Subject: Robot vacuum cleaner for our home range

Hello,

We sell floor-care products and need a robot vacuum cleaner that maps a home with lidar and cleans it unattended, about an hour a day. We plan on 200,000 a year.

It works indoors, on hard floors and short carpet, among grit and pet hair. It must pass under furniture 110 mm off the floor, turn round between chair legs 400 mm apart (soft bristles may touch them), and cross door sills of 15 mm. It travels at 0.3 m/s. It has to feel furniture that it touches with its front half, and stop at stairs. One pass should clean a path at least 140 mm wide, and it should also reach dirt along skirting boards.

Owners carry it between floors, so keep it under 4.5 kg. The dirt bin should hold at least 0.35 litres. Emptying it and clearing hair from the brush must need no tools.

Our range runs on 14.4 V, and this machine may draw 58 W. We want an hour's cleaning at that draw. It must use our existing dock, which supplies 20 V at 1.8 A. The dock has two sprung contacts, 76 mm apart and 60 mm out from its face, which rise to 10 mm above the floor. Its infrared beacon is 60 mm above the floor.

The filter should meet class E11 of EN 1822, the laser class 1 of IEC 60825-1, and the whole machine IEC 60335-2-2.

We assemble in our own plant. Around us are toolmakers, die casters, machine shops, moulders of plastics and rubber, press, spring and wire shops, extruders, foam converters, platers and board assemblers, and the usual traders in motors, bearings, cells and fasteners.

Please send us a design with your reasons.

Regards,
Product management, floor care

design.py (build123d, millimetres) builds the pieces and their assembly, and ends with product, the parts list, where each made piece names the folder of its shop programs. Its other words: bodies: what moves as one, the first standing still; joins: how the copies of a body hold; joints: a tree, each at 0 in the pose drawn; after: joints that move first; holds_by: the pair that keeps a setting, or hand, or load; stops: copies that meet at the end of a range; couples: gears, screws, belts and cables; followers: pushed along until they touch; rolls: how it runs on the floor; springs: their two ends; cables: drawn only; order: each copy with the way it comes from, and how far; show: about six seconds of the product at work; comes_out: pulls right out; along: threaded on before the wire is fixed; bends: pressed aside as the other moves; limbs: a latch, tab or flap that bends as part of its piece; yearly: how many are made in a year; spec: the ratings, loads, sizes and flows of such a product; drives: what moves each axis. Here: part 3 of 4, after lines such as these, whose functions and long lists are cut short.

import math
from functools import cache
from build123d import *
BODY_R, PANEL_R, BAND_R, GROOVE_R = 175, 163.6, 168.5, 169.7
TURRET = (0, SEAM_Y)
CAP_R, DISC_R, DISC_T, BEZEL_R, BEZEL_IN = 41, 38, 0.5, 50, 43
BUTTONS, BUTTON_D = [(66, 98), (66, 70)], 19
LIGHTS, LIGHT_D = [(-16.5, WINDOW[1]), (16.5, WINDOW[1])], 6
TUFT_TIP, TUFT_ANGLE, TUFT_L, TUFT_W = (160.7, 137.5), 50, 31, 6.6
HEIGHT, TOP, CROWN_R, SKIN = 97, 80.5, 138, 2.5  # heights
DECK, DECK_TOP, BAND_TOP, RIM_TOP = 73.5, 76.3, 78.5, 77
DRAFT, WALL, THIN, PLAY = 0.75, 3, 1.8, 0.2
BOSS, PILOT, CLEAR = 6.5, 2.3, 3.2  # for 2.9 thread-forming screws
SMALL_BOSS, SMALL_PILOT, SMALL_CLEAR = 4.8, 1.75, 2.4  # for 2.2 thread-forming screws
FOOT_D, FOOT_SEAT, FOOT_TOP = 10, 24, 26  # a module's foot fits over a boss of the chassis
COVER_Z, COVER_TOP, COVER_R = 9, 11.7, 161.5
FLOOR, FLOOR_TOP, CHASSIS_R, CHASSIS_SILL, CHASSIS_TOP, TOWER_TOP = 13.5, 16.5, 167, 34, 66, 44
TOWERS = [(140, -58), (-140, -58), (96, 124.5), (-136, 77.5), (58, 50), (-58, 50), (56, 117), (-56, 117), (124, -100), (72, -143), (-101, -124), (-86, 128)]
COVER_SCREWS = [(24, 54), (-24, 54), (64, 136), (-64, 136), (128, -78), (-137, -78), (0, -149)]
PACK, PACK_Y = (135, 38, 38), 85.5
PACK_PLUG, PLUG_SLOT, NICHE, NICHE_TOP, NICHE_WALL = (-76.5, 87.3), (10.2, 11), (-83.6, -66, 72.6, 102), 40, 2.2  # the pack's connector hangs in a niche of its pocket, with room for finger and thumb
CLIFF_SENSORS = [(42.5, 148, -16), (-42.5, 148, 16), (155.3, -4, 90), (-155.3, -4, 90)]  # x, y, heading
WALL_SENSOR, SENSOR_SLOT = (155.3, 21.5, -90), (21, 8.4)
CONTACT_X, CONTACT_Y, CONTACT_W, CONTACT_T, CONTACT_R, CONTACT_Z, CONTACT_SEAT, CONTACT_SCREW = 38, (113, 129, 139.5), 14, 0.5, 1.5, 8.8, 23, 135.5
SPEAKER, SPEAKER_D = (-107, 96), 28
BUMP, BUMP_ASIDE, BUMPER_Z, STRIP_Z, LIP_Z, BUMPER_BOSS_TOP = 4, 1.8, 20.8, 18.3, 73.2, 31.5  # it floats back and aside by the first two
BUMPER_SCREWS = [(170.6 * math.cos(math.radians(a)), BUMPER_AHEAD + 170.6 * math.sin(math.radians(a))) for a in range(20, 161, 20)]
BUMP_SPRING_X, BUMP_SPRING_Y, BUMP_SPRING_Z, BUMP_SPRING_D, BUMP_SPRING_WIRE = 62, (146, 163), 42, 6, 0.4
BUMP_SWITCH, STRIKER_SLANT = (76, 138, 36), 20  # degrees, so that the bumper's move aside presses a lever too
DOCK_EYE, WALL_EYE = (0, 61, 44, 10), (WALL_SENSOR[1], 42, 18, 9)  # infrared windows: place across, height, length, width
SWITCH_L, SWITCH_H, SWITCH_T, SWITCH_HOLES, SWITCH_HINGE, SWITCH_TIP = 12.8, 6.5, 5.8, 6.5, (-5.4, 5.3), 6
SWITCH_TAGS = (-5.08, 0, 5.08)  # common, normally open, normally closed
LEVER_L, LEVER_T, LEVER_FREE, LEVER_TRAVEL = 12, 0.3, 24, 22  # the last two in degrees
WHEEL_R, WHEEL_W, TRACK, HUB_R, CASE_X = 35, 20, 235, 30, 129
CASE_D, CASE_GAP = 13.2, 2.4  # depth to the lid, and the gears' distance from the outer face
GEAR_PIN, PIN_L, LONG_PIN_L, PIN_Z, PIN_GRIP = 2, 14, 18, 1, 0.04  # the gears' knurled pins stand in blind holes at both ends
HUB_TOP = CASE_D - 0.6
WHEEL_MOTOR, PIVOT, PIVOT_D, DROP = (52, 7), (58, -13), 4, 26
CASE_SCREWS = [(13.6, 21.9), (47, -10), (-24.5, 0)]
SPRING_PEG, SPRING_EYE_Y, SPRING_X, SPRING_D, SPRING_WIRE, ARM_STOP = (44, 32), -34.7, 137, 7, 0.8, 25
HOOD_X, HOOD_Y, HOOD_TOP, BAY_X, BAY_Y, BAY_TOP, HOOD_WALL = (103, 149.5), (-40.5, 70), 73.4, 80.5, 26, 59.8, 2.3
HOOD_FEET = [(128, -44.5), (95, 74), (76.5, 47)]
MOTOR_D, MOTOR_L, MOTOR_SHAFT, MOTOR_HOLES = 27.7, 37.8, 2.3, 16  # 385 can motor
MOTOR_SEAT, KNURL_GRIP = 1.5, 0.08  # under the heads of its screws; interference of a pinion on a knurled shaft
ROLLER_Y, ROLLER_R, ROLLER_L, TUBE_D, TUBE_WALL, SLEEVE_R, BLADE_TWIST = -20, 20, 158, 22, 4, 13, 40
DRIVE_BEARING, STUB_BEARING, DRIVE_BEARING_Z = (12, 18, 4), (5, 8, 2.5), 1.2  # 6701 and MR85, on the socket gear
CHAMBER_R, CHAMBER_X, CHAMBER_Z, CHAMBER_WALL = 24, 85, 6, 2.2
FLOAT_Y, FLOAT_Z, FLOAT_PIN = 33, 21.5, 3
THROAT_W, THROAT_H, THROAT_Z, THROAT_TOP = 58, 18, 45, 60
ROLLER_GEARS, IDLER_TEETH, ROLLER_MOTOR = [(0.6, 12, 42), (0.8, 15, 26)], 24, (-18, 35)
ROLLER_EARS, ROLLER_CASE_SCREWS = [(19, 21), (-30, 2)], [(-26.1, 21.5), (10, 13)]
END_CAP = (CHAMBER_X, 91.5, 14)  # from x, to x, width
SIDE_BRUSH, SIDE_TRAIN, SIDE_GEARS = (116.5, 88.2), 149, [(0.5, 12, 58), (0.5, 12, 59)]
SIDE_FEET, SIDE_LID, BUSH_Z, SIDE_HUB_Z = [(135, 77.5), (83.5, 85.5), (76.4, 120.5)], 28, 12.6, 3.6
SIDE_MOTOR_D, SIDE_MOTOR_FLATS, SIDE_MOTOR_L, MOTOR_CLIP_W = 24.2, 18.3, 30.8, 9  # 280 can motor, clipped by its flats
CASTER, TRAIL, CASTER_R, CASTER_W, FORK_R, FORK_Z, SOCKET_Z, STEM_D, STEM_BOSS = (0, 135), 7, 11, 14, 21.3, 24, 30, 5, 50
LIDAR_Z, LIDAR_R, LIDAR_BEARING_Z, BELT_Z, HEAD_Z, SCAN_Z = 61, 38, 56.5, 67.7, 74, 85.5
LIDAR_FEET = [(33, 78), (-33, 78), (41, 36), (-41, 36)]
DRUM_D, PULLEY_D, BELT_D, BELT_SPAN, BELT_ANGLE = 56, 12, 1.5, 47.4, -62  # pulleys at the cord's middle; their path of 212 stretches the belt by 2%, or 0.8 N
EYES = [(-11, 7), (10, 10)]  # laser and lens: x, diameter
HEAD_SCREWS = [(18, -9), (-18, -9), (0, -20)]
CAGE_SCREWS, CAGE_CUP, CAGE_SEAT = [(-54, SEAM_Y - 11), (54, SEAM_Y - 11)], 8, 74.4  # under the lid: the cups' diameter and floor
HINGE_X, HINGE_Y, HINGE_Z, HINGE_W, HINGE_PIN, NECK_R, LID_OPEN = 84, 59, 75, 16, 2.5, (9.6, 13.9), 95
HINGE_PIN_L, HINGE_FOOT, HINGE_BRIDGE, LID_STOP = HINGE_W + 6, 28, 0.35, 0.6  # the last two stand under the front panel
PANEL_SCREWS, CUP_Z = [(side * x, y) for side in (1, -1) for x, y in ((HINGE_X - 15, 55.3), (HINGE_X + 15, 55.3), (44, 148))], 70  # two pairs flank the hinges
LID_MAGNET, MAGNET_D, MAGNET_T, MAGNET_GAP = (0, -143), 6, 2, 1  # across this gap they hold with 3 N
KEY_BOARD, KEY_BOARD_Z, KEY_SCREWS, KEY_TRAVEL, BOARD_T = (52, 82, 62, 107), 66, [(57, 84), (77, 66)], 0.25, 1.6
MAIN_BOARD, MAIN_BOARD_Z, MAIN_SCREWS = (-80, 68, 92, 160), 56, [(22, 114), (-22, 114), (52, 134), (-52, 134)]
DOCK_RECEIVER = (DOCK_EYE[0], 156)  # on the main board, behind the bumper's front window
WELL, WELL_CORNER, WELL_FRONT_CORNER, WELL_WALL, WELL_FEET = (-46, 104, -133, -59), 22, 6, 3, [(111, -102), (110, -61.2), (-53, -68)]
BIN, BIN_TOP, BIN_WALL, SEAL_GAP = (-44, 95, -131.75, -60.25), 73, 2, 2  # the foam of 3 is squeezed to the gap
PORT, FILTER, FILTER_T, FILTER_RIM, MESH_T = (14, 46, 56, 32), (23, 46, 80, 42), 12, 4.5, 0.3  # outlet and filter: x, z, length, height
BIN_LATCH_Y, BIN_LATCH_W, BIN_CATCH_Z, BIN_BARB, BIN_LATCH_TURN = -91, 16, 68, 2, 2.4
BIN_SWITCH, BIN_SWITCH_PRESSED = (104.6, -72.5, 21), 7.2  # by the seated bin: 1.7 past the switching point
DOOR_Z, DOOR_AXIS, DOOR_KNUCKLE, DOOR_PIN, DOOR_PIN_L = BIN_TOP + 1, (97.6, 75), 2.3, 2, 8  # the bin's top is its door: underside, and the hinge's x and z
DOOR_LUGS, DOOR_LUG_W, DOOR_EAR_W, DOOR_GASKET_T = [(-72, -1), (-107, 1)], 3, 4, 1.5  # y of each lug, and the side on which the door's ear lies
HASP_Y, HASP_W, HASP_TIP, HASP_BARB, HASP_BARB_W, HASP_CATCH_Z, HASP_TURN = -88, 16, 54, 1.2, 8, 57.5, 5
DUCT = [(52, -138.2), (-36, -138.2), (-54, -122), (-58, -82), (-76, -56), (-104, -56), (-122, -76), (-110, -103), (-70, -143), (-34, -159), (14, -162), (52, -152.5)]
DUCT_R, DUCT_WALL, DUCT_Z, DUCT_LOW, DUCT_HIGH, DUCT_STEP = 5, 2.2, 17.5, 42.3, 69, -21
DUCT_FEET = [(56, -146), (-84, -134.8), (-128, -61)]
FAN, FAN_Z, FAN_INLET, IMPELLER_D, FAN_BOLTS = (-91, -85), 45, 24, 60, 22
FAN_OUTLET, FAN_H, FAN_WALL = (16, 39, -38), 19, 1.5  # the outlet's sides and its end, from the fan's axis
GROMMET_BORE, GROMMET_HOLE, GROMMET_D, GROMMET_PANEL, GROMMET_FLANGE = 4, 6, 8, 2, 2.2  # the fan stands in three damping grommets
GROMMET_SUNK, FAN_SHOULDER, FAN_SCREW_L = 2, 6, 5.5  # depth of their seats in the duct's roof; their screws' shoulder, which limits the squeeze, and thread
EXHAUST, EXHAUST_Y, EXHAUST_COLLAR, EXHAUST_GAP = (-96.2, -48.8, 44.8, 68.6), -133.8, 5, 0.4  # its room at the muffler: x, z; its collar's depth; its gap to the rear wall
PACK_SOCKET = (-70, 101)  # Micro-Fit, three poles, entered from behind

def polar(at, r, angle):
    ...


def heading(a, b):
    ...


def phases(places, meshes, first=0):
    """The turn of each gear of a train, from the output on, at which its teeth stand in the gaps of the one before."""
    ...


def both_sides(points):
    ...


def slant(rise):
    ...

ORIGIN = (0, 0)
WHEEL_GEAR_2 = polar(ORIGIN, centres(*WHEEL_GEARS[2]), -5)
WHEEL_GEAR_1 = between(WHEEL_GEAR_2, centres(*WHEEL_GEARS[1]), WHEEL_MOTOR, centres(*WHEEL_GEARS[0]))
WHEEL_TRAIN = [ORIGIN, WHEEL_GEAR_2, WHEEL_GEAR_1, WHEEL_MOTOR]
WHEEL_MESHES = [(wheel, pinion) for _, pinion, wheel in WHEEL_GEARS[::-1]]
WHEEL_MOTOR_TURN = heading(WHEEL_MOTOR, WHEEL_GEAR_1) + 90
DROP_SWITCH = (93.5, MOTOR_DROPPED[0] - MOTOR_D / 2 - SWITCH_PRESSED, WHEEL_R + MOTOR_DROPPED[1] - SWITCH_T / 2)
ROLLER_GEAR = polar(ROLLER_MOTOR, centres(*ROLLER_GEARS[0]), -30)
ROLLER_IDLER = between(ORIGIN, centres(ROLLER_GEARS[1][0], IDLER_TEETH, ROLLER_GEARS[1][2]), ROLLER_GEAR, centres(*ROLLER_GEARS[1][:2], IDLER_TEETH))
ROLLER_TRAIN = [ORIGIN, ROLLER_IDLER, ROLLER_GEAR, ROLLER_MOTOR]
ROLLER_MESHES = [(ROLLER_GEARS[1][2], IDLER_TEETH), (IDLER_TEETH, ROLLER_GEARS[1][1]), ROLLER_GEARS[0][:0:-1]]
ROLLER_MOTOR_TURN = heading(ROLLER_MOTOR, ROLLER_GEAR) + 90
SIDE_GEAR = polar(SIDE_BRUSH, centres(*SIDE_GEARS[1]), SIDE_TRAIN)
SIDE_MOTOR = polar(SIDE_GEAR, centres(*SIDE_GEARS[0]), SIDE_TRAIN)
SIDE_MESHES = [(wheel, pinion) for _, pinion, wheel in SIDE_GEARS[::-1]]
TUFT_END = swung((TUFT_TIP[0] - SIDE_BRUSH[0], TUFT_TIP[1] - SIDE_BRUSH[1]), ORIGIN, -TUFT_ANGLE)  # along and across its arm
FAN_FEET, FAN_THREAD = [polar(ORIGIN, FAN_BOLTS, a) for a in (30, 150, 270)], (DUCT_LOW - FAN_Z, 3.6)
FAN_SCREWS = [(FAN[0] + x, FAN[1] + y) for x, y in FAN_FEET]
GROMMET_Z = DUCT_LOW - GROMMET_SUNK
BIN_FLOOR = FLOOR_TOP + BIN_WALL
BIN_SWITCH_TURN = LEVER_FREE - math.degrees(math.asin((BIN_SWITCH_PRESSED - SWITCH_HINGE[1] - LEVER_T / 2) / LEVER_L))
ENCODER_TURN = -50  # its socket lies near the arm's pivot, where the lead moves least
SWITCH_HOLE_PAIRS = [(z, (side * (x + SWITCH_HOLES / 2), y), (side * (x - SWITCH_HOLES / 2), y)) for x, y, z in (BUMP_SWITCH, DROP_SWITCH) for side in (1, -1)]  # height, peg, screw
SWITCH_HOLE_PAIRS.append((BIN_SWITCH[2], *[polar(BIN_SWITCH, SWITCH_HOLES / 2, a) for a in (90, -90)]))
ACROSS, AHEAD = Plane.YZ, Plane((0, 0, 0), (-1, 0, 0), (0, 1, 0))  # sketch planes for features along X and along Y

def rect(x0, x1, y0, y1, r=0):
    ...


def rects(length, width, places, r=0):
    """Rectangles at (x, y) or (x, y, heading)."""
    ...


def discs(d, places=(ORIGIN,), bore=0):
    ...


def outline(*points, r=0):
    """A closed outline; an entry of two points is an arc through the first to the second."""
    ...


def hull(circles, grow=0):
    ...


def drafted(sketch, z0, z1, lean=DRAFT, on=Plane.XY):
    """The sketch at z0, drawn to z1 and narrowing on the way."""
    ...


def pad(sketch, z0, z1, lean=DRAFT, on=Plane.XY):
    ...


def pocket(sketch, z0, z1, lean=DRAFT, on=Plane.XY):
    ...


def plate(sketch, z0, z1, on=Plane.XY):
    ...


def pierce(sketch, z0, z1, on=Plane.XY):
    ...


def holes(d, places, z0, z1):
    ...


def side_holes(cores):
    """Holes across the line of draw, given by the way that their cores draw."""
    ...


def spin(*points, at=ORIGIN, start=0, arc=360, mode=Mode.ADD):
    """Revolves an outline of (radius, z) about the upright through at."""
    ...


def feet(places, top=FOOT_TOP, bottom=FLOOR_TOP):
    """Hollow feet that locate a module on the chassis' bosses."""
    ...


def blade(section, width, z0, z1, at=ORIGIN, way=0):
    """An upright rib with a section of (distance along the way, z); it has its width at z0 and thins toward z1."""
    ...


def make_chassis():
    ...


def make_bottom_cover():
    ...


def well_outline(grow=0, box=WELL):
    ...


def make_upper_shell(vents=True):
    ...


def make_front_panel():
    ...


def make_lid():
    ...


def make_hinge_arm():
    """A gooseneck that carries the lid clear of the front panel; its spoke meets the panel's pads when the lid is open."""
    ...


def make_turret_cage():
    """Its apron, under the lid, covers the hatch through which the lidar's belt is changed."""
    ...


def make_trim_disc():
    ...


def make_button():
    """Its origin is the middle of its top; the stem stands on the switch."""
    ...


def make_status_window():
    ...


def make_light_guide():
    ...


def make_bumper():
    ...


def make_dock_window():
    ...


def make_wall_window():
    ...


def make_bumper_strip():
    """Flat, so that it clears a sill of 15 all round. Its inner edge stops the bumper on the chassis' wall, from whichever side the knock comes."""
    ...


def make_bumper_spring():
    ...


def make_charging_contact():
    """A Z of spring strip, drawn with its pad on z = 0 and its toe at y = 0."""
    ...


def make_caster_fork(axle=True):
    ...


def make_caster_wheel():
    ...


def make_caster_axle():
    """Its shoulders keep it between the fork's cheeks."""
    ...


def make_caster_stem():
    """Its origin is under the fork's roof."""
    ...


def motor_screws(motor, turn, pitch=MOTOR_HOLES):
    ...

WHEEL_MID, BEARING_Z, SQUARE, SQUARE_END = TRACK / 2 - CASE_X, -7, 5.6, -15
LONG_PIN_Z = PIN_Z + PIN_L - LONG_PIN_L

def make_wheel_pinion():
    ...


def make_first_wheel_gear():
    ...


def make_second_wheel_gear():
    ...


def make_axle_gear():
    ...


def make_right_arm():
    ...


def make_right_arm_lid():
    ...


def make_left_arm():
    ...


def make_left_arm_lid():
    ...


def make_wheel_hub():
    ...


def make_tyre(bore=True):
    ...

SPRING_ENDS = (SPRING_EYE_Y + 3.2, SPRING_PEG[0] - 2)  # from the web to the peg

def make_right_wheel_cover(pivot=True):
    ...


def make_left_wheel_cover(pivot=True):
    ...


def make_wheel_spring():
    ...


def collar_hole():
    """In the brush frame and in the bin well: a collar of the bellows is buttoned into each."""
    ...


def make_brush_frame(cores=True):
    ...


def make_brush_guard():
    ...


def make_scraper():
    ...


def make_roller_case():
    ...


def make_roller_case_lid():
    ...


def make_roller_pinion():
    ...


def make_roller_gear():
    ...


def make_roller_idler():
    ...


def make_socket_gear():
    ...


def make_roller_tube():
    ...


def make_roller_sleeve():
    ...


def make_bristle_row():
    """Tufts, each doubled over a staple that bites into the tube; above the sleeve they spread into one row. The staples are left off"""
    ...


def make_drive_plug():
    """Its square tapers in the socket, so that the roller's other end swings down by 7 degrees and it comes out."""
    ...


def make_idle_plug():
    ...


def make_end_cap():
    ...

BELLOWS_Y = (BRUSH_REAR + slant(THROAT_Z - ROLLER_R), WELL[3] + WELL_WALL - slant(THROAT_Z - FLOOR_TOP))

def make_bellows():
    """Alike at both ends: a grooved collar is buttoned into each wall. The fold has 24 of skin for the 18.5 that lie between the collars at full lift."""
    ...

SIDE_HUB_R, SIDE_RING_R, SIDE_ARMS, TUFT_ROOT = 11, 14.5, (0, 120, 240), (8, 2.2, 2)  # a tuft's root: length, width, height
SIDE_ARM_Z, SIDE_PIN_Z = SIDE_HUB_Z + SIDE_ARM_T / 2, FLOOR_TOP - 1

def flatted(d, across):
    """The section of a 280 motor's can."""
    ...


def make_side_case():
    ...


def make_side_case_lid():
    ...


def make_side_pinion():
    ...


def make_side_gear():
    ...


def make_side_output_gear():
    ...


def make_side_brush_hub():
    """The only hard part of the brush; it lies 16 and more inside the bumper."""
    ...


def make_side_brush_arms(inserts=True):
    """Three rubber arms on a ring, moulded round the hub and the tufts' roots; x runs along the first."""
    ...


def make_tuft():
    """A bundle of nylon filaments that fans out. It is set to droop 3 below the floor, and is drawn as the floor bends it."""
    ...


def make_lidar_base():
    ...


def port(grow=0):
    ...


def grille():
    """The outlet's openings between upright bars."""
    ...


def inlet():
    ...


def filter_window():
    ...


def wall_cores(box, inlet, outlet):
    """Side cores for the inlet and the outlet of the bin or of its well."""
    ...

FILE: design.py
def make_bin_well(ports=True):
    with BuildPart() as well:
        pad(well_outline(WELL_WALL), FLOOR_TOP, DECK)
        feet(WELL_FEET)
        pocket(well_outline(slant(DECK - FLOOR_TOP)), DECK, FLOOR_TOP)
        x0, x1, y0, y1 = (edge + way * (PLAY - slant(BIN_TOP - FLOOR_TOP)) for edge, way in zip(BIN, (-1, 1, -1, 1)))
        for rib in (*[(x - 1, x + 1, y1, WELL[3] + 1) for x in (-37.4, 80)], *[(x - 1, x + 1, WELL[2] - 1, y0) for x in (-22.2, 70)], (WELL[0] - 1, x0, -91, -89),
                    *[(x1, WELL[1] + 1, y - 1, y + 1) for y in (-81.2, -106)]):  # guides for the bin
            pad(rect(*rib), FLOOR_TOP, FLOOR_TOP + 36)
        pocket(rect(WELL[1] - 1, WELL[1] + WELL_WALL + 0.4, BIN_SWITCH[1] - 7, BIN_SWITCH[1] + 6.8), FLOOR_TOP, BIN_SWITCH[2] + SWITCH_T + 2)  # for the bin's switch
        pocket(rect(WELL[1], WELL[1] + 2 * WELL_WALL, BIN_LATCH_Y - 10, BIN_LATCH_Y + 10), DECK, BIN_CATCH_Z - 5)  # for the latch's barb and its cup
        if ports:
            side_holes(wall_cores(WELL, collar_hole(), grille()))
    return well.part


FILTER_Y = BIN[2] + slant(BIN_TOP - FILTER[1])  # its face is flush with the bin's rear wall
FILTER_STOPS, LATCH_X = [FILTER[0] - 30, FILTER[0] + 30], WELL[1] - 0.3
DOOR_EARS = [(y + way * ((DOOR_LUG_W + DOOR_EAR_W) / 2 + PLAY), way) for y, way in DOOR_LUGS]
LATCH_TOP = (LATCH_X - 2.4, DECK_TOP + 1)  # the open door leans on it
DOOR_OPEN = round(180 - heading(DOOR_AXIS, LATCH_TOP) - math.degrees(math.asin((DOOR_Z + BIN_WALL - DOOR_AXIS[1]) / math.dist(DOOR_AXIS, LATCH_TOP))), 1)
HASP_RAMP = [(BIN[0] - HASP_BARB, HASP_CATCH_Z + 0.6), (BIN[0] - 0.05, BIN_TOP)]


def pin_cores(d, places, width):
    """Side cores for the holes of the door's two pins, by the way they draw."""
    hole = discs(d, [(-DOOR_AXIS[0], DOOR_AXIS[1])])
    return {"+Y" if way < 0 else "-Y": drafted(hole, y - way * (width / 2 + 1), y + way * (width / 2 + 0.1), 0, AHEAD) for y, way in places}


def bin_cores():
    walls, pins = wall_cores(BIN, inlet(), filter_window()), pin_cores(DOOR_PIN - PIN_GRIP, DOOR_LUGS, DOOR_LUG_W)
    return {way: walls[way] + pins[way] for way in walls}


def make_bin(ports=True):
    """It is emptied through its whole top, with the filter left in."""
    catch, tab = BIN_CATCH_Z - PLAY, LATCH_TOP[1]
    sill, stop = FILTER[1] - FILTER[3] / 2 - 2 * PLAY, FILTER_Y + slant(FILTER[3] / 2) + FILTER_T
    with BuildPart() as tub:
        pad(well_outline(0, BIN), BIN_TOP, FLOOR_TOP)
        chamfer(tub.edges().group_by(Axis.Z)[0], 1.2)  # leads it past the gaskets
        pocket(well_outline(-BIN_WALL, BIN), BIN_TOP, BIN_FLOOR)
        # latch arm, whose barb catches beneath the deck's cup
        arm = [(BIN[1] - 2.5, FLOOR_TOP), (LATCH_X - 0.8, FLOOR_TOP), (LATCH_X, catch - 4.2), (LATCH_X + BIN_BARB, catch - 0.6), (LATCH_X + BIN_BARB, catch), (LATCH_X, catch), (LATCH_X - 0.15, tab),
               LATCH_TOP, (LATCH_X - 3.7, BIN_FLOOR), (BIN[1] + 0.9, BIN_FLOOR), (BIN[1] + 0.1, BIN_TOP), (BIN[1] - 1.5, BIN_TOP)]
        for end in (FLOOR_TOP, tab):
            add(blade(arm, BIN_LATCH_W, BIN_TOP, end, (0, BIN_LATCH_Y)))
        for x in FILTER_STOPS:  # runners that stop the filter's lower edge
            pad(rect(x - 0.8, x + 0.8, BIN[2] + 1.5, stop + 3), BIN_FLOOR, sill)
            pad(rect(x - 0.8, x + 0.8, stop, stop + 3), BIN_FLOOR, sill + FILTER_RIM)
        cam, tip = BIN_SWITCH[0] - BIN_SWITCH_PRESSED - 0.02, BIN_SWITCH[1] + SWITCH_TIP  # ramp that presses the switch
        add(blade([(BIN[1] - 2.5, FLOOR_TOP), (BIN[1] - 1.7, FLOOR_TOP), (cam, BIN_SWITCH[2] + 4), (cam + 0.7, BIN_TOP), (BIN[1] - 1.5, BIN_TOP)], 3.6, BIN_TOP, FLOOR_TOP, (0, tip)))
        (x, z), r = DOOR_AXIS, DOOR_KNUCKLE  # lugs for the door's pins, and the barb for its hasp
        lug = [(BIN[1] - 1, BIN_TOP - 8), (x + r + 0.05, BIN_TOP), (x + r, z), ((x, z + r), (x - r, z)), (x - r - 0.05, BIN_TOP), (BIN[1] - 1, BIN_TOP)]
        add([blade(lug, DOOR_LUG_W, BIN_TOP, end, (0, y)) for y, _ in DOOR_LUGS for end in (FLOOR_TOP, TOP)])
        add(blade([(BIN[0] + 1, BIN_TOP), (BIN[0] + 1, HASP_CATCH_Z), (BIN[0] - HASP_BARB, HASP_CATCH_Z), *HASP_RAMP], HASP_BARB_W, BIN_TOP, FLOOR_TOP, (0, HASP_Y)))
        if ports:
            side_holes(bin_cores())
    return tub.part


def door_cores():
    window = rect(HASP_Y - HASP_BARB_W / 2 - 0.4, HASP_Y + HASP_BARB_W / 2 + 0.4, HASP_CATCH_Z - 0.03, DOOR_Z - 0.4)
    return {"-X": drafted(window, BIN[0] - 3, BIN[0] + 0.5, 0, ACROSS), **pin_cores(DOOR_PIN + 0.1, DOOR_EARS, DOOR_EAR_W)}


def make_bin_top(cores=True):
    """The bin's door: it swings on two pins at the right, and a hasp at the left holds it on its gasket."""
    top, wells, stop = DOOR_Z + BIN_WALL, [(x, BIN_LATCH_Y) for x in (36, 72)], FILTER_Y - slant(FILTER[3] / 2) + FILTER_T
    (x, z), left = DOOR_AXIS, BIN[0]
    with BuildPart() as door:
        plate(well_outline(0, BIN), DOOR_Z, top)
        with BuildSketch() as lip:
            add(well_outline(-BIN_WALL - PLAY, BIN))
            add(well_outline(-BIN_WALL - PLAY - 1.5, BIN), mode=Mode.SUBTRACT)
        pad(lip.sketch, DOOR_Z, DOOR_Z - 6, 1.5)
        pad(rects(22, 32, wells, 7), DOOR_Z, DOOR_Z - 13, 5)  # finger wells
        pocket(rects(18.4, 28.4, wells, 5), top, DOOR_Z - 11, 5)
        pad(rects(1.6, 5, [(x, stop + 2.5) for x in FILTER_STOPS]), DOOR_Z, FILTER[1] + FILTER[3] / 2 - FILTER_RIM)  # stop the filter's upper edge
        for y, _ in DOOR_EARS:
            plate(discs(2 * DOOR_KNUCKLE, [(-x, z)]) + rect(-x, 1 - BIN[1], DOOR_Z, top), y - DOOR_EAR_W / 2, y + DOOR_EAR_W / 2, AHEAD)
        plate(rect(left - 1.75, left + 1, HASP_Y - HASP_W / 2, HASP_Y + HASP_W / 2), DOOR_Z, top)
        add(blade([(left - 1.75, DOOR_Z), (left - 1.55, HASP_TIP), (left - 0.9, HASP_TIP), (left - 0.33, HASP_TIP + 1.5), (left - 0.15, DOOR_Z)], HASP_W, DOOR_Z, HASP_TIP, (0, HASP_Y)))
        if cores:
            side_holes(door_cores())
    return door.part


def make_sheet_part(sketch, thickness):
    with BuildPart() as part:
        extrude(sketch, thickness)
    return part.part


def frame_of(length, width, r, band):
    with BuildSketch() as sketch:
        RectangleRounded(length + 2 * band, width + 2 * band, r + band)
        RectangleRounded(length, width, r, mode=Mode.SUBTRACT)
    return sketch.sketch


INLET_GASKET, OUTLET_GASKET, GASKET_BAND, GASKET_T = (THROAT_W + 6, THROAT_H + 6, 7), (PORT[2] + 1, PORT[3] + 1, 3), 4, 3  # openings: length, width, corner
FILTER_GASKET, FILTER_BAND, DUCT_GASKET_T = (FILTER[2] - 7, FILTER[3] - 7, 2), 7, 1.5  # this band lies half on the filter's frame, half on the bin
FAN_GASKET = (FAN_INLET + 11, FAN_INLET + 2, 4)  # outside, bore, thickness
DOOR_BAND = BIN_WALL + PLAY
FLAP, MUFFLER = (THROAT_W + 5, THROAT_H + 12, 2, 0.5), (EXHAUST[1] - EXHAUST[0] + 1, EXHAUST[3] - EXHAUST[2] + 1, 2, 8)  # length, width, corner, thickness


def make_inlet_gasket():
    return make_sheet_part(frame_of(*INLET_GASKET, GASKET_BAND), GASKET_T)


def make_outlet_gasket():
    return make_sheet_part(frame_of(*OUTLET_GASKET, GASKET_BAND), GASKET_T)


def make_filter_gasket():
    return make_sheet_part(frame_of(*FILTER_GASKET, FILTER_BAND), GASKET_T)


def make_door_gasket():
    return make_sheet_part(well_outline(0, BIN) - well_outline(-DOOR_BAND, BIN), DOOR_GASKET_T)


def make_fan_gasket():
    return make_sheet_part(discs(FAN_GASKET[0], bore=FAN_GASKET[1]), FAN_GASKET[2])


def make_bin_flap():
    return make_sheet_part(rects(*FLAP[:2], [ORIGIN], FLAP[2]), FLAP[3])


def make_muffler():
    return make_sheet_part(rects(*MUFFLER[:2], [ORIGIN], MUFFLER[2]), MUFFLER[3])


def duct_plan(inset=0):
    with BuildSketch() as plan:
        add(outline(*DUCT, r=DUCT_R))
        if inset:
            offset(amount=-inset)
    return plan.sketch


def make_duct_gasket():
    with BuildSketch() as band:
        add(duct_plan())
        add(duct_plan(GASKET_BAND), mode=Mode.SUBTRACT)
    return make_sheet_part(band.sketch, DUCT_GASKET_T)


def duct_face(z):
    """The duct's sealing face, parallel to the well's rear wall."""
    return WELL[2] - WELL_WALL + slant(z - FLOOR_TOP) - SEAL_GAP


def duct_cores():
    return drafted(port(), DUCT[0][1] + 2, DUCT[0][1] - 4, on=AHEAD)


def make_duct(inlet=True):
    """Open below: it stands on a gasket on the chassis' floor."""
    def vault(inset):
        with BuildPart() as solid:
            pad(duct_plan(inset), DUCT_Z, DUCT_HIGH - inset)
            pocket(rect(-BODY_R, DUCT_STEP + inset, -BODY_R, 0), DUCT_HIGH, DUCT_LOW - inset)
        return solid.part

    back = DUCT[0][1] - 1.5
    with BuildPart() as duct:
        add(vault(0))
        add(blade([(back, DUCT_Z), (duct_face(DUCT_Z), DUCT_Z), (duct_face(DUCT_HIGH), DUCT_HIGH), (back, DUCT_HIGH)], PORT[2] + 9.6, DUCT_Z, DUCT_HIGH, (PORT[0], 0), 90))
        plate(hull([(DUCT_FEET[2], 4), (polar(DUCT_FEET[2], 16, heading(DUCT_FEET[2], FAN)), 6)]), DUCT_Z, DUCT_Z + DUCT_WALL)
        feet(DUCT_FEET, bottom=DUCT_Z)
        add(vault(DUCT_WALL), mode=Mode.SUBTRACT)
        pad(discs(GROMMET_D + 4.4, FAN_SCREWS), DUCT_LOW - DUCT_WALL, GROMMET_Z - GROMMET_PANEL)  # seats of the fan's grommets
        pocket(discs(GROMMET_D + 0.6, FAN_SCREWS), DUCT_LOW, GROMMET_Z)
        holes(GROMMET_HOLE, FAN_SCREWS, GROMMET_Z - GROMMET_PANEL, GROMMET_Z)
        holes(FAN_INLET + 2, [FAN], DUCT_LOW - 3, DUCT_LOW)
        if inlet:
            add(duct_cores(), mode=Mode.SUBTRACT)
    return duct.part

def make_exhaust_duct():
    """It leads the air from the fan's outlet through the muffler to the vents, and is trapped between the fan and the rear wall; z runs ahead, y up."""
    end, far = FAN[1] + FAN_OUTLET[2], -CHASSIS_R
    spigot = (FAN[0] + FAN_OUTLET[0] - FAN_WALL, FAN[0] + FAN_OUTLET[1] + FAN_WALL, FAN_Z, FAN_Z + FAN_H)

    def funnel(stations, mode):
        loft([Plane.XY.offset(y) * rect(grow - x0, -grow - x1, z0 - grow, z1 + grow, 1.5).face() for y, (x0, x1, z0, z1), grow in stations], ruled=True, mode=mode)

    flare = slant(EXHAUST_Y - far)
    with BuildPart() as duct:
        funnel([(end + EXHAUST_COLLAR, spigot, THIN - 0.1), (end - 1.5, spigot, THIN), (EXHAUST_Y + 1.3, (*EXHAUST[:2], EXHAUST[2] - 0.15, EXHAUST[3]), THIN - 0.05), (far, EXHAUST, THIN + flare + 0.1)], Mode.ADD)
        funnel([(end, spigot, -0.8), (end - 2.6, spigot, -0.7), (EXHAUST_Y, EXHAUST, 0), (far, EXHAUST, flare)], Mode.SUBTRACT)
        x0, x1, z0, z1 = spigot
        pocket(rect(0.1 - x0, -0.1 - x1, z0 - 0.1, z1 + 0.1), end, end + EXHAUST_COLLAR, -1.5)
        wall, high = BODY_R - WALL - EXHAUST_GAP, DECK - FLOOR_TOP
        add(Solid.make_cone(wall, wall - slant(high), high, Plane((0, FLOOR_TOP, 0), (0, 0, 1), (0, 1, 0))), mode=Mode.INTERSECT)
    return duct.part


# Circuit boards, drawn on z = 0
def main_board_outline():
    x0, x1, y0, r = MAIN_BOARD
    return [(x0, y0), (x1, y0), (x1, math.sqrt(r * r - x1 * x1)), ((0, r), (x0, math.sqrt(r * r - x0 * x0)))]


BOARD_PASSES, BOARD_PASS_D = [p for p in TOWERS if abs(p[0]) < 60 and p[1] > MAIN_BOARD[2]], 9  # two of the shell's bosses pass through


def make_main_board():
    with BuildPart() as board:
        plate(outline(*main_board_outline()), 0, BOARD_T)
        holes(CLEAR, MAIN_SCREWS, 0, BOARD_T)
        holes(BOARD_PASS_D, BOARD_PASSES, 0, BOARD_T)
        holes(3, [(PACK_SOCKET[0], PACK_SOCKET[1] - 4.32)], 0, BOARD_T)  # for the peg of the Micro-Fit 43650 socket
    return board.part


def make_button_board():
    with BuildPart() as board:
        plate(rect(*KEY_BOARD), 0, BOARD_T)
        holes(SMALL_CLEAR, KEY_SCREWS, 0, BOARD_T)
    return board.part


# Bought parts
def make_screw(d, length, head, high, tapping=True):
    """Pan head with a cross recess; a thread-forming screw is pointed."""
    tip, point = (0.1 * d, 0.8 * d) if tapping else (0.38 * d, 0.12 * d)
    with BuildPart() as screw:
        spin((0, -length), (tip, -length), (d / 2, point - length), (d / 2, 0), (head / 2, 0), (head / 2, 0.5 * high), ((0.45 * head, 0.8 * high), (0.32 * head, high)), (0, high))
        pierce(rects(0.55 * head, 0.13 * head, [(0, 0, 0), (0, 0, 90)]), 0.45 * high, high)
    return screw.part


def make_fan_screw():
    """M3 shoulder screw with a flat head as wide as the grommet; the shoulder's end lies on z = 0 and seats on the fan's foot."""
    top = FAN_SHOULDER + 2
    with BuildPart() as screw:
        spin((0, -FAN_SCREW_L), (1.1, -FAN_SCREW_L), (1.5, 0.4 - FAN_SCREW_L), (1.5, 0), (GROMMET_BORE / 2, 0), (GROMMET_BORE / 2, FAN_SHOULDER),
             (GROMMET_D / 2, FAN_SHOULDER), (GROMMET_D / 2, top - 0.6), (GROMMET_D / 2 - 0.6, top), (0, top))
        pierce(rects(3.1, 0.7, [(0, 0, 0), (0, 0, 90)]), top - 1.6, top)
    return screw.part


def make_grommet():
    """The panel's top lies on z = 0."""
    with BuildPart() as grommet:
        plate(discs(GROMMET_D), 0, GROMMET_FLANGE)
        plate(discs(GROMMET_HOLE), 0, -GROMMET_PANEL)
        plate(discs(GROMMET_D), -GROMMET_PANEL, -GROMMET_PANEL - GROMMET_FLANGE)
        chamfer([edge for end in (0, -1) for edge in grommet.edges().group_by(Axis.Z)[end]], 0.5)
        holes(GROMMET_BORE, [ORIGIN], -GROMMET_PANEL - GROMMET_FLANGE, GROMMET_FLANGE)
    return grommet.part


def make_pin(d, length):
    with BuildPart() as pin:
        plate(discs(d), 0, length)
        chamfer(pin.edges().filter_by(GeomType.CIRCLE), d / 10)
    return pin.part


def make_ring(bore, outside, width):
    with BuildPart() as ring:
        plate(discs(outside, bore=bore), 0, width)
    return ring.part


def bearing_rings(bore, outside, width):
    """Inner ring, and outer ring with balls and shields."""
    land = bore + 0.32 * (outside - bore)
    with BuildPart() as outer:
        plate(discs(outside, bore=outside - 0.32 * (outside - bore)), 0, width)
        plate(discs(outside - 0.2 * (outside - bore), bore=land + 0.1), 0.3, width - 0.3)
    return make_ring(bore, land, width), outer.part


def make_e_clip():
    with BuildPart() as clip:
        plate(discs(9, bore=4), 0, 0.7)
        pierce(outline((0, 1.65), (1.6, 1.65), (5, 3), (5, -3), (1.6, -1.65), (0, -1.65)), 0, 0.7)
    return clip.part


def make_can_motor(d, length, cap, boss, boss_h, shaft, screws=None, across=None):
    """Its front lies on z = 0 and the can below; screws: pitch and thread of the two holes in the front."""
    with BuildPart() as motor:
        plate(flatted(d, across or d + 1), 0, cap - length)
        fillet(motor.edges().group_by(Axis.Z)[-1], 0.9)
        plate(flatted(d - 1, (across or d + 1) - 1), cap - length, -length)
        plate(discs(boss), -length - 1.2, boss_h)
        plate(rects(0.4, d / 10, both_sides([(d / 3, 0)])), -length, -length - 2.5)  # terminals
        holes(shaft + 0.04, [ORIGIN], -length - 2, boss_h)
        if screws:
            holes(screws[1], both_sides([(screws[0] / 2, 0)]), -3, 0)
    return motor.part


def make_motor_shaft(d, behind, ahead):
    with BuildPart() as shaft:
        plate(discs(d), -behind, ahead)
    return shaft.part


def make_encoder_board():
    """Two Hall sensors and the lead's socket, on a board that is soldered to the motor's terminals."""
    with BuildPart() as board:
        plate(discs(25, bore=4), -MOTOR_L - 2.5, -MOTOR_L - 3.5)
        plate(rects(1.6, 4, [(*polar(ORIGIN, 8.5, a), a) for a in (135, 225)]), -MOTOR_L - 3.5, -MOTOR_L - 6.5)
        plate(rect(7.6, 11.4, -5, 5), -MOTOR_L - 3.5, -MOTOR_L - 7)
    return board.part


def make_switch_case():
    with BuildPart() as case:
        plate(rect(-SWITCH_L / 2, SWITCH_L / 2, -1.5, SWITCH_H - 1.5, 0.4), 0, SWITCH_T)
        holes(2, both_sides([(SWITCH_HOLES / 2, 0)]), 0, SWITCH_T)
        pierce(rect(-2.75, 0.4, 2.2, 5), 2, SWITCH_T - 2)  # the plunger's guide
        holes(1.3, [SWITCH_HINGE], 1.2, SWITCH_T - 1.2)
        plate(rects(0.5, 3.5, [(x, -3.25) for x in SWITCH_TAGS]), 2.3, SWITCH_T - 2.3)  # terminals
    return case.part


def make_switch_lever():
    with BuildPart() as lever:
        plate(discs(1.2, [SWITCH_HINGE]), 1.3, SWITCH_T - 1.3)
        plate(rects(LEVER_L, LEVER_T, [(*polar(SWITCH_HINGE, LEVER_L / 2, LEVER_FREE), LEVER_FREE)]), 1.3, SWITCH_T - 1.3)
        plate(rects(1.6, 2.4, [(*polar(polar(SWITCH_HINGE, 3.9, LEVER_FREE), 1.2, LEVER_FREE - 90), LEVER_FREE)]), 2.1, SWITCH_T - 2.1)  # plunger
    return lever.part


def make_tact_body():
    with BuildPart() as body:
        plate(rects(6, 6, [ORIGIN]), 0, 3.5)
        plate(rects(9, 0.7, [(0, 2.25), (0, -2.25)]), 0, 0.3)
        holes(3.7, [ORIGIN], 2.2, 3.5)
    return body.part


def make_tact_button():
    with BuildPart() as button:
        plate(discs(3.5), 2.7, 5)
    return button.part


def make_sensor(height, nose, eyes=None):
    """A potted module that snaps into a slot of the floor; eyes: the height of two lenses that look along y."""
    half, barb = SENSOR_SLOT[0] / 2 - 0.05, -WALL - 0.05
    with BuildPart() as sensor:
        plate(rects(17, SENSOR_SLOT[1] - 0.1, [ORIGIN], 1), -nose, height)
        plate(rects(24, 10, [ORIGIN], 1), 0, 1.2)
        for side in (1, -1):
            arm = [(half, 0), (half, barb), (half + 0.45, barb), (half - 0.3, barb - 1.6), (half - 0.7, barb - 1.6), (half - 0.7, 0)]
            plate(outline(*[(side * x, z) for x, z in arm]), -2.5, 2.5, Plane.XZ)
        if eyes:
            plate(discs(5, both_sides([(4, eyes)])), 0, 5.2, AHEAD)
        else:
            plate(discs(5, both_sides([(4, 0)])), -nose, -nose - 0.8)
    return sensor.part


def make_dock_receiver():
    """It stands on z = 0 and looks along y, level with the dock window."""
    with BuildPart() as receiver:
        plate(rects(6, 4, [ORIGIN]), 0, 7)
        plate(discs(5, [(0, DOCK_EYE[1] - MAIN_BOARD_Z - BOARD_T)]), 0, 3.4, AHEAD)
    return receiver.part


def make_speaker():
    """The rim's front lies on z = 0; the sound goes to -z."""
    r = SPEAKER_D / 2
    with BuildPart() as speaker:
        spin((0, 1.2), (4.8, 2), (r - 2, 0.6), (r - 2, 0), (r, 0), (r, 1.1), (r - 2.3, 1.1), (11.2, 3.1), (6.75, 3.1), (6.75, 5), (0, 5))
    return speaker.part


def make_battery():
    with BuildPart() as pack:
        plate(rects(PACK[1], PACK[2], [(0, PACK[2] / 2)], 9), -PACK[0] / 2, PACK[0] / 2, ACROSS)
        fillet(pack.faces().filter_by(Axis.X).edges(), 2)
    return pack.part


def make_filter():
    """Pleats in a frame; its clean face lies on z = 0. With the door open, a thumb on its middle bar pushes it out past two catches on thin tongues, at about 9 N."""
    length, height = (size - 2 * FILTER_RIM for size in FILTER[2:])
    with BuildPart() as element:
        plate(rects(*FILTER[2:], [ORIGIN], 2), 0, FILTER_T)
        for face, crest, trough in ((-1, 0.5, FILTER_T - 3), (FILTER_T + 1, 3, FILTER_T - 0.5)):
            pleats = [(length * (k / 24 - 0.5), trough if k % 2 else crest) for k in range(25)]
            pierce(outline(*pleats, (length / 2, face), (-length / 2, face)), -height / 2, height / 2, Plane.XZ)
        plate(rects(2, height, [ORIGIN]), 0, FILTER_T - MESH_T)
        for side in (1, -1):
            edge = FILTER[3] / 2
            pierce(rect(-7.8, 7.8, side * (edge - 1.8), side * (edge + 1)) - rect(-7, 7, side * (edge - 0.8), side * (edge + 1)), 0, FILTER_T - 2)
            catch = [(0, BIN_WALL - 0.2), (0.65, BIN_WALL + 0.5), (0, BIN_WALL + 3)]
            plate(outline(*[(side * (FILTER[3] / 2 + out), z) for out, z in catch]), -7, 7, ACROSS)
    return element.part


def make_filter_mesh():
    """It keeps hair and grit off the pleats; drawn as a sheet"""
    with BuildPart() as gauze:
        plate(rects(*(size - 2 * FILTER_RIM for size in FILTER[2:]), [ORIGIN]), FILTER_T - MESH_T, FILTER_T)
    return gauze.part


def make_pack_connector():
    """Panel-mount half and the pack's latched half, drawn mated; z = 0 is the panel's top."""
    half, barb = PLUG_SLOT[1] / 2 - 0.05, -NICHE_WALL - 0.05
    with BuildPart() as connector:
        plate(rects(PLUG_SLOT[0] - PLAY, 7, [ORIGIN], 0.5), -14, 7)
        plate(rects(PLUG_SLOT[0] + 0.4, PLUG_SLOT[1] + 3, [ORIGIN], 0.5), 0, 1.2)
        for side in (1, -1):
            arm = [(half, 0), (half, barb), (half + 0.45, barb), (half - 0.3, barb - 1.6), (half - 0.7, barb - 1.6), (half - 0.7, 0)]
            plate(outline(*[(side * y, z) for y, z in arm]), -2.5, 2.5, ACROSS)
    return connector.part


def make_fan_case():
    """Volute of 32 to 39 with its outlet toward -y, inlet and three threaded feet below, and the motor's stator under the roof."""
    def volute(grow, end):
        spiral = [polar(ORIGIN, 32 + 7 * k / 6 + grow, 300 - 50 * k) for k in range(7)]
        left = FAN_OUTLET[0] - grow
        tongue = (left, -math.sqrt((32 + grow) ** 2 - left ** 2))
        return outline(tongue, (spiral[1], spiral[2]), (spiral[3], spiral[4]), (spiral[5], spiral[6]), (spiral[6][0], end), (left, end))

    with BuildPart() as case:
        plate(volute(FAN_WALL, FAN_OUTLET[2]), 0, FAN_H)
        plate(discs(42), FAN_H, 25)
        pierce(volute(0, FAN_OUTLET[2] - 1), 4, FAN_H - FAN_WALL)
        holes(FAN_INLET, [ORIGIN], 0, 4)
        holes(34, [ORIGIN], 17.5, 23.5)
        plate(discs(22), 15, 23.5)
        holes(3.05, [ORIGIN], 15, 23)
        plate(discs(BOSS, FAN_FEET), 0, FAN_THREAD[0])
        holes(3, FAN_FEET, *FAN_THREAD)
    return case.part


def make_fan_impeller():
    with BuildPart() as impeller:
        plate(discs(IMPELLER_D, bore=FAN_INLET), 4.6, 5.6)
        plate(discs(IMPELLER_D), 11.6, 12.8)
        plate(rects(20, 0.9, [(*polar(ORIGIN, 20.5, a), a + 40) for a in range(0, 360, 40)]), 5.6, 11.6)
        plate(discs(28, bore=23), 12.8, 22.5)  # bell with the magnets
        plate(discs(3), 9, 22.5)
    return impeller.part


def make_ranging_head():
    """Laser, lens and line sensor on their round board, which lies on z = 0."""
    with BuildPart() as head:
        plate(discs(48), 0, BOARD_T)
        plate(rect(-16, 17, -4, 12, 2), BOARD_T, SCAN_Z - HEAD_Z + 5.2)
        for x, d in EYES:
            plate(discs(d, [(-x, SCAN_Z - HEAD_Z)]), 12, 20, AHEAD)
        holes(SMALL_CLEAR, HEAD_SCREWS, 0, BOARD_T)
    return head.part


def make_belt():
    with BuildPart() as belt:
        with BuildSketch():
            add(hull([(ORIGIN, DRUM_D / 2), ((BELT_SPAN, 0), PULLEY_D / 2)], BELT_D / 2))
            add(hull([(ORIGIN, DRUM_D / 2), ((BELT_SPAN, 0), PULLEY_D / 2)], -BELT_D / 2), mode=Mode.SUBTRACT)
        extrude(amount=BELT_D / 2, both=True)
        fillet(belt.faces().filter_by(Axis.Z).edges(), 0.45 * BELT_D)
    return belt.part


# Where things stand
SIDES = (1, -1)
FLIP = Rot(180, 0, 0)
WHEEL_TURNS, ROLLER_TURNS = phases(WHEEL_TRAIN, WHEEL_MESHES), phases(ROLLER_TRAIN, ROLLER_MESHES)
SIDE_TURNS = phases([SIDE_BRUSH, SIDE_GEAR, SIDE_MOTOR], SIDE_MESHES, TUFT_ANGLE)
ROLLER = Plane((0, ROLLER_Y, ROLLER_R), (0, -1, 0), (-1, 0, 0)).location
BRUSH_ROLL = ROLLER * Rot(0, 0, 90)  # one row of bristles stands on the floor
KEY_TOP, MAIN_TOP, SIDE_MOTOR_Z = KEY_BOARD_Z + BOARD_T, MAIN_BOARD_Z + BOARD_T, SIDE_LID + THIN
FLAP_Z = THROAT_Z + 2
FLAP_Y = BIN[3] - BIN_WALL - slant(BIN_TOP - FLAP_Z)


def at(place, z=0, turn=0):
    return Pos(place[0], place[1], z) * Rot(0, 0, turn)


def across(x, y, z):
    return Pos(x, y, z) * ACROSS.location


def on_arm(side, place=ORIGIN, z=0, turn=0):
    return across(side * CASE_X, 0, WHEEL_R) * at(place, side * z, turn) * (FLIP if side < 0 else Location())


def on_roller_case(place=ORIGIN, z=0, turn=0):
    return ROLLER * at(place, CHAMBER_X + z, turn)


def on_wall(x, y, z, way, lean):
    """On a drafted wall that faces ahead (1) or behind (-1); lean is positive where its top lies further ahead."""
    return Pos(x, y, z) * Rot(-lean, 0, 0) * Rot(0, 0, 90 - 90 * way) * AHEAD.location


def on_posts(side, x, y, z):
    """A microswitch, with its lever's hinge inboard."""
    return Pos(side * x, y, z + (side < 0) * SWITCH_T) * Rot(0, 90 - 90 * side, 0)


if __name__ == "__main__":
    screw, long_screw, short_screw = (make_screw(2.9, length, 5.5, 2.4) for length in (9.5, 13, 6.5))  # ISO 7049 ST 2.9
    small_screw, small_short_screw = (make_screw(2.2, length, 4.2, 1.8) for length in (9.5, 6.5))  # ISO 7049 ST 2.2
    motor_screw, tiny_screw = make_screw(2.5, 4, 5, 2.1, False), make_screw(2, 4, 4, 1.6, False)  # ISO 7045, with a thread-locking patch
    switch_screw = make_screw(1.8, 10, 3.4, 1.5)
    motor_385 = make_can_motor(MOTOR_D, MOTOR_L, 5.5, 10, 2, MOTOR_SHAFT, (MOTOR_HOLES, 2.5))
    wheel_shaft, encoder, encoder_disc = make_motor_shaft(MOTOR_SHAFT, MOTOR_L + 7, 12), make_encoder_board(), make_ring(MOTOR_SHAFT, 14, 2.5)
    wheel_inner, wheel_outer = bearing_rings(8, 16, 5)
    roller_inner, roller_outer = bearing_rings(4, 9, 4)
    lidar_inner, lidar_outer = bearing_rings(25, 37, 7)
    (drive_inner, drive_outer), (stub_inner, stub_outer) = bearing_rings(*DRIVE_BEARING), bearing_rings(*STUB_BEARING)
    long_pin, door_pin = make_pin(GEAR_PIN, LONG_PIN_L), make_pin(DOOR_PIN, DOOR_PIN_L)
    gear_pin, pivot_pin, float_pin, hinge_pin = make_pin(GEAR_PIN, PIN_L), make_pin(PIVOT_D, 70), make_pin(FLOAT_PIN, 8), make_pin(HINGE_PIN, HINGE_PIN_L)
    switch, lever, tact, tact_button, magnet = make_switch_case(), make_switch_lever(), make_tact_body(), make_tact_button(), make_pin(MAGNET_D, MAGNET_T)
    pinion, first_gear, second_gear, axle_gear = make_wheel_pinion(), make_first_wheel_gear(), make_second_wheel_gear(), make_axle_gear()
    hub, tyre, wheel_spring, bumper_spring = make_wheel_hub(), make_tyre(), make_wheel_spring(), make_bumper_spring()
    hinge_arm, button, guide, contact = make_hinge_arm(), make_button(), make_light_guide(), make_charging_contact()
    cliff_sensor, tuft, bristles = make_sensor(10, 5.5), make_tuft(), make_bristle_row()
    on_bin_posts = at(BIN_SWITCH, BIN_SWITCH[2], 90)
    head_screws = [(TURRET[0] + x, TURRET[1] + y) for x, y in HEAD_SCREWS]
    assembly = Compound(children=[
        Location() * make_chassis(),  # Chassis-1
        Location() * make_bottom_cover(),  # Bottom cover-1
        *[at(p, COVER_TOP + 0.2) * FLIP * screw for p in COVER_SCREWS],  # Cover screw
        Location() * make_upper_shell(),  # Upper shell-1
        *[at(p, TOWER_TOP - WALL) * FLIP * long_screw for p in TOWERS],  # Shell screw
        Location() * make_front_panel(),  # Front panel-1
        *[at(p, CUP_Z - 2) * FLIP * screw for p in PANEL_SCREWS],  # Panel screw
        Location() * make_lid(),  # Lid-1
        *[across(s * HINGE_X, HINGE_Y, HINGE_Z) * hinge_arm for s in SIDES],  # Hinge arm
        *[across(s * HINGE_X - HINGE_PIN_L / 2, HINGE_Y, HINGE_Z) * hinge_pin for s in SIDES],  # Hinge pin
        at(LID_MAGNET, DECK_TOP) * magnet,  # Magnet-1
        at(LID_MAGNET, DECK_TOP - MAGNET_GAP - MAGNET_T) * magnet,  # Magnet-2
        Location() * make_turret_cage(),  # Turret cage-1
        at(TURRET, HEIGHT - DISC_T) * make_trim_disc(),  # Trim disc-1
        *[at(p, CAGE_SEAT + 1.4) * small_short_screw for p in CAGE_SCREWS],  # Turret screw
        *[at(p, TOP) * button for p in BUTTONS],  # Button
        Location() * make_status_window(),  # Status window-1
        at(LIGHTS[0]) * guide,  # Green light guide-1
        at(LIGHTS[1]) * guide,  # Blue light guide-1
        Pos(0, 0, KEY_BOARD_Z) * make_button_board(),  # Button board-1
        *[at(p, KEY_TOP) * tact for p in BUTTONS],  # Tact switch
        *[at(p, KEY_TOP) * tact_button for p in BUTTONS],  # Tact plunger
        *[at(p, KEY_BOARD_Z) * FLIP * small_short_screw for p in KEY_SCREWS],  # Button board screw
        Pos(0, 0, MAIN_BOARD_Z) * make_main_board(),  # Main board-1
        *[at(p, MAIN_TOP) * screw for p in MAIN_SCREWS],  # Main board screw
        at(DOCK_RECEIVER, MAIN_TOP) * make_dock_receiver(),  # Dock receiver-1
        Location() * make_bumper(),  # Bumper-1
        AHEAD.location * make_dock_window(),  # Dock window-1
        ACROSS.location * make_wall_window(),  # Wall window-1
        Location() * make_bumper_strip(),  # Bumper strip-1
        *[at(p, STRIP_Z) * FLIP * small_screw for p in BUMPER_SCREWS],  # Strip screw
        *[Pos(s * BUMP_SPRING_X, BUMP_SPRING_Y[0], BUMP_SPRING_Z) * AHEAD.location * bumper_spring for s in SIDES],  # Bumper spring
        *[on_posts(s, *BUMP_SWITCH) * switch for s in SIDES],  # Bumper switch
        *[on_posts(s, *BUMP_SWITCH) * lever for s in SIDES],  # Bumper switch lever
        *[on_posts(s, *DROP_SWITCH) * switch for s in SIDES],  # Drop switch
        *[on_posts(s, *DROP_SWITCH) * lever for s in SIDES],  # Drop switch lever
        *[at(p, FLOOR_TOP, p[2]) * cliff_sensor for p in CLIFF_SENSORS],  # Cliff sensor
        at(WALL_SENSOR, FLOOR_TOP, WALL_SENSOR[2]) * make_sensor(30, WALL, WALL_EYE[1] - FLOOR_TOP),  # Wall sensor-1
        on_bin_posts * switch,  # Bin switch-1
        on_bin_posts * at(SWITCH_HINGE, 0, -BIN_SWITCH_TURN) * at(SWITCH_HINGE).inverse() * lever,  # Bin switch lever-1
        *[at(p, z + SWITCH_T) * switch_screw for z, _, p in SWITCH_HOLE_PAIRS],  # Switch screw
        at(SPEAKER, FLOOR_TOP + 1) * make_speaker(),  # Speaker-1
        *[Pos(s * CONTACT_X, CONTACT_Y[0], CONTACT_Z) * contact for s in SIDES],  # Charging contact
        *[Pos(s * CONTACT_X, CONTACT_SCREW, CONTACT_SEAT + CONTACT_T) * short_screw for s in SIDES],  # Contact screw
        Pos(0, PACK_Y, COVER_TOP) * make_battery(),  # Battery-1
        at(PACK_PLUG, NICHE_TOP) * make_pack_connector(),  # Battery connector-1
        at(CASTER) * make_caster_fork(),  # Caster fork-1
        at(CASTER, FORK_Z) * make_caster_stem(),  # Caster stem-1
        at(CASTER, STEM_BOSS + PLAY + 0.03) * make_e_clip(),  # Caster clip-1
        across(0, CASTER[1] - TRAIL, CASTER_R) * make_caster_wheel(),  # Caster wheel-1
        across(0, CASTER[1] - TRAIL, CASTER_R) * make_caster_axle(),  # Caster axle-1
        Location() * make_right_wheel_cover(),  # Right wheel cover-1
        Location() * make_left_wheel_cover(),  # Left wheel cover-1
        *[at(p, FOOT_TOP) * screw for p in both_sides(HOOD_FEET)],  # Wheel cover screw
        across(CASE_X, 0, WHEEL_R) * make_right_arm(),  # Right arm-1
        across(CASE_X, 0, WHEEL_R) * make_right_arm_lid(),  # Right arm lid-1
        across(-CASE_X, 0, WHEEL_R) * make_left_arm(),  # Left arm-1
        across(-CASE_X, 0, WHEEL_R) * make_left_arm_lid(),  # Left arm lid-1
        *[on_arm(s, p, CASE_D + THIN) * small_screw for s in SIDES for p in CASE_SCREWS],  # Arm screw
        *[on_arm(s, PIVOT, BAY_X - 0.5 - CASE_X) * pivot_pin for s in SIDES],  # Pivot pin
        *[on_arm(s, WHEEL_MOTOR, 0, WHEEL_MOTOR_TURN) * motor_385 for s in SIDES],  # Wheel motor
        *[on_arm(s, WHEEL_MOTOR) * wheel_shaft for s in SIDES],  # Wheel motor shaft
        *[on_arm(s, WHEEL_MOTOR, 0, ENCODER_TURN) * encoder for s in SIDES],  # Encoder board
        *[on_arm(s, WHEEL_MOTOR, -MOTOR_L - 6.5) * encoder_disc for s in SIDES],  # Encoder disc
        *[on_arm(s, p, MOTOR_SEAT) * motor_screw for s in SIDES for p in motor_screws(WHEEL_MOTOR, WHEEL_MOTOR_TURN)],  # Wheel motor screw
        *[on_arm(s, WHEEL_MOTOR, CASE_GAP, WHEEL_TURNS[3]) * pinion for s in SIDES],  # Wheel pinion
        *[on_arm(s, WHEEL_GEAR_1, 0, WHEEL_TURNS[2]) * first_gear for s in SIDES],  # First wheel gear
        *[on_arm(s, WHEEL_GEAR_2, 0, WHEEL_TURNS[1]) * second_gear for s in SIDES],  # Second wheel gear
        *[on_arm(s) * axle_gear for s in SIDES],  # Axle gear
        *[on_arm(s, WHEEL_GEAR_1, PIN_Z) * gear_pin for s in SIDES],  # Wheel gear pin
        *[on_arm(s, WHEEL_GEAR_2, LONG_PIN_Z) * long_pin for s in SIDES],  # Second gear pin
        *[on_arm(s, ORIGIN, BEARING_Z) * wheel_inner for s in SIDES],  # Wheel bearing inner
        *[on_arm(s, ORIGIN, BEARING_Z) * wheel_outer for s in SIDES],  # Wheel bearing outer
        *[on_arm(s) * hub for s in SIDES],  # Wheel hub
        *[on_arm(s) * tyre for s in SIDES],  # Tyre
        *[on_arm(s, ORIGIN, SQUARE_END - 2.2) * FLIP * screw for s in SIDES],  # Wheel screw
        *[Pos(s * SPRING_X, SPRING_ENDS[0], WHEEL_R + SPRING_PEG[1]) * AHEAD.location * wheel_spring for s in SIDES],  # Wheel spring
        Location() * make_brush_frame(),  # Brush frame-1
        *[across(s * (BAY_X - 0.5) - 4, FLOAT_Y, FLOAT_Z) * float_pin for s in SIDES],  # Float pin
        Location() * make_brush_guard(),  # Brush guard-1
        across(0, ROLLER_Y - 17, CHAMBER_Z - 2.3) * make_scraper(),  # Scraper-1
        on_wall(0, sum(BELLOWS_Y) / 2, THROAT_Z, 1, 0) * make_bellows(),  # Bellows-1
        on_roller_case() * make_roller_case(),  # Roller gearcase-1
        on_roller_case() * make_roller_case_lid(),  # Roller gearcase lid-1
        *[on_roller_case(p, THIN) * small_screw for p in ROLLER_EARS],  # Gearcase screw
        *[on_roller_case(p, CASE_D + THIN) * small_screw for p in ROLLER_CASE_SCREWS],  # Gearcase lid screw
        on_roller_case(ROLLER_MOTOR, 0, ROLLER_MOTOR_TURN) * motor_385,  # Roller motor-1
        on_roller_case(ROLLER_MOTOR) * make_motor_shaft(MOTOR_SHAFT, MOTOR_L, 12),  # Roller motor shaft-1
        *[on_roller_case(p, MOTOR_SEAT) * motor_screw for p in motor_screws(ROLLER_MOTOR, ROLLER_MOTOR_TURN)],  # Roller motor screw
        on_roller_case(ROLLER_MOTOR, CASE_GAP, ROLLER_TURNS[3]) * make_roller_pinion(),  # Roller pinion-1
        on_roller_case(ROLLER_GEAR, 0, ROLLER_TURNS[2]) * make_roller_gear(),  # Roller gear-1
        on_roller_case(ROLLER_IDLER, 0, ROLLER_TURNS[1]) * make_roller_idler(),  # Roller idler-1
        on_roller_case() * make_socket_gear(),  # Socket gear-1
        on_roller_case(z=DRIVE_BEARING_Z) * drive_inner,  # Drive bearing inner-1
        on_roller_case(z=DRIVE_BEARING_Z) * drive_outer,  # Drive bearing outer-1
        on_roller_case(z=HUB_TOP + PLAY) * stub_inner,  # Stub bearing inner-1
        on_roller_case(z=HUB_TOP + PLAY) * stub_outer,  # Stub bearing outer-1
        *[on_roller_case(p, PIN_Z) * gear_pin for p in (ROLLER_GEAR, ROLLER_IDLER)],  # Roller gear pin
        BRUSH_ROLL * make_roller_tube(),  # Roller tube-1
        BRUSH_ROLL * make_roller_sleeve(),  # Roller sleeve-1
        *[BRUSH_ROLL * Rot(0, 0, a) * bristles for a in (0, 180)],  # Bristle row
        ROLLER * Pos(0, 0, ROLLER_L / 2) * make_drive_plug(),  # Drive plug-1
        ROLLER * FLIP * Pos(0, 0, ROLLER_L / 2) * make_idle_plug(),  # Idle plug-1
        across(END_CAP[0], ROLLER_Y, ROLLER_R) * roller_inner,  # Roller bearing inner-1
        across(END_CAP[0], ROLLER_Y, ROLLER_R) * roller_outer,  # Roller bearing outer-1
        across(END_CAP[0], ROLLER_Y, ROLLER_R) * make_end_cap(),  # End cap-1
        Location() * make_side_case(),  # Side gearcase-1
        Location() * make_side_case_lid(),  # Side gearcase lid-1
        *[at(p, SIDE_MOTOR_Z) * long_screw for p in SIDE_FEET],  # Side gearcase screw
        at(SIDE_MOTOR, SIDE_MOTOR_Z, SIDE_TRAIN + 90) * FLIP * make_can_motor(SIDE_MOTOR_D, SIDE_MOTOR_L, 6, 8, 2, 2, across=SIDE_MOTOR_FLATS),  # Side motor-1
        at(SIDE_MOTOR, SIDE_MOTOR_Z) * FLIP * make_motor_shaft(2, SIDE_MOTOR_L, 10),  # Side motor shaft-1
        at(SIDE_MOTOR, SIDE_LID - 5.5, SIDE_TURNS[2]) * make_side_pinion(),  # Side pinion-1

        at(SIDE_GEAR, FLOOR_TOP, SIDE_TURNS[1]) * make_side_gear(),  # Side gear-1
        at(SIDE_GEAR, SIDE_PIN_Z) * gear_pin,  # Side gear pin-1
        at(SIDE_BRUSH, 0, TUFT_ANGLE) * make_side_output_gear(),  # Side output gear-1
        at(SIDE_BRUSH, BUSH_Z) * make_ring(6, 10, 6),  # Side bush-1
        at(SIDE_BRUSH, 0, TUFT_ANGLE) * make_side_brush_hub(),  # Side brush hub-1
        at(SIDE_BRUSH, 0, TUFT_ANGLE) * make_side_brush_arms(),  # Side brush arms-1
        *[at(SIDE_BRUSH, 0, TUFT_ANGLE + a) * Pos(TUFT_END[0] - TUFT_L, TUFT_END[1]) * tuft for a in SIDE_ARMS],  # Tuft
        at(SIDE_BRUSH, SIDE_HUB_Z + 2) * FLIP * small_screw,  # Side brush screw-1
        Location() * make_lidar_base(),  # Lidar base-1
        *[at(p, LIDAR_Z + 2) * screw for p in LIDAR_FEET],  # Lidar screw
        at(TURRET, LIDAR_BEARING_Z) * lidar_inner,  # Lidar bearing inner-1
        at(TURRET, LIDAR_BEARING_Z) * lidar_outer,  # Lidar bearing outer-1
        at(TURRET, LIDAR_BEARING_Z - 0.6) * make_ring(6, 19, 4),  # Coupler stator-1
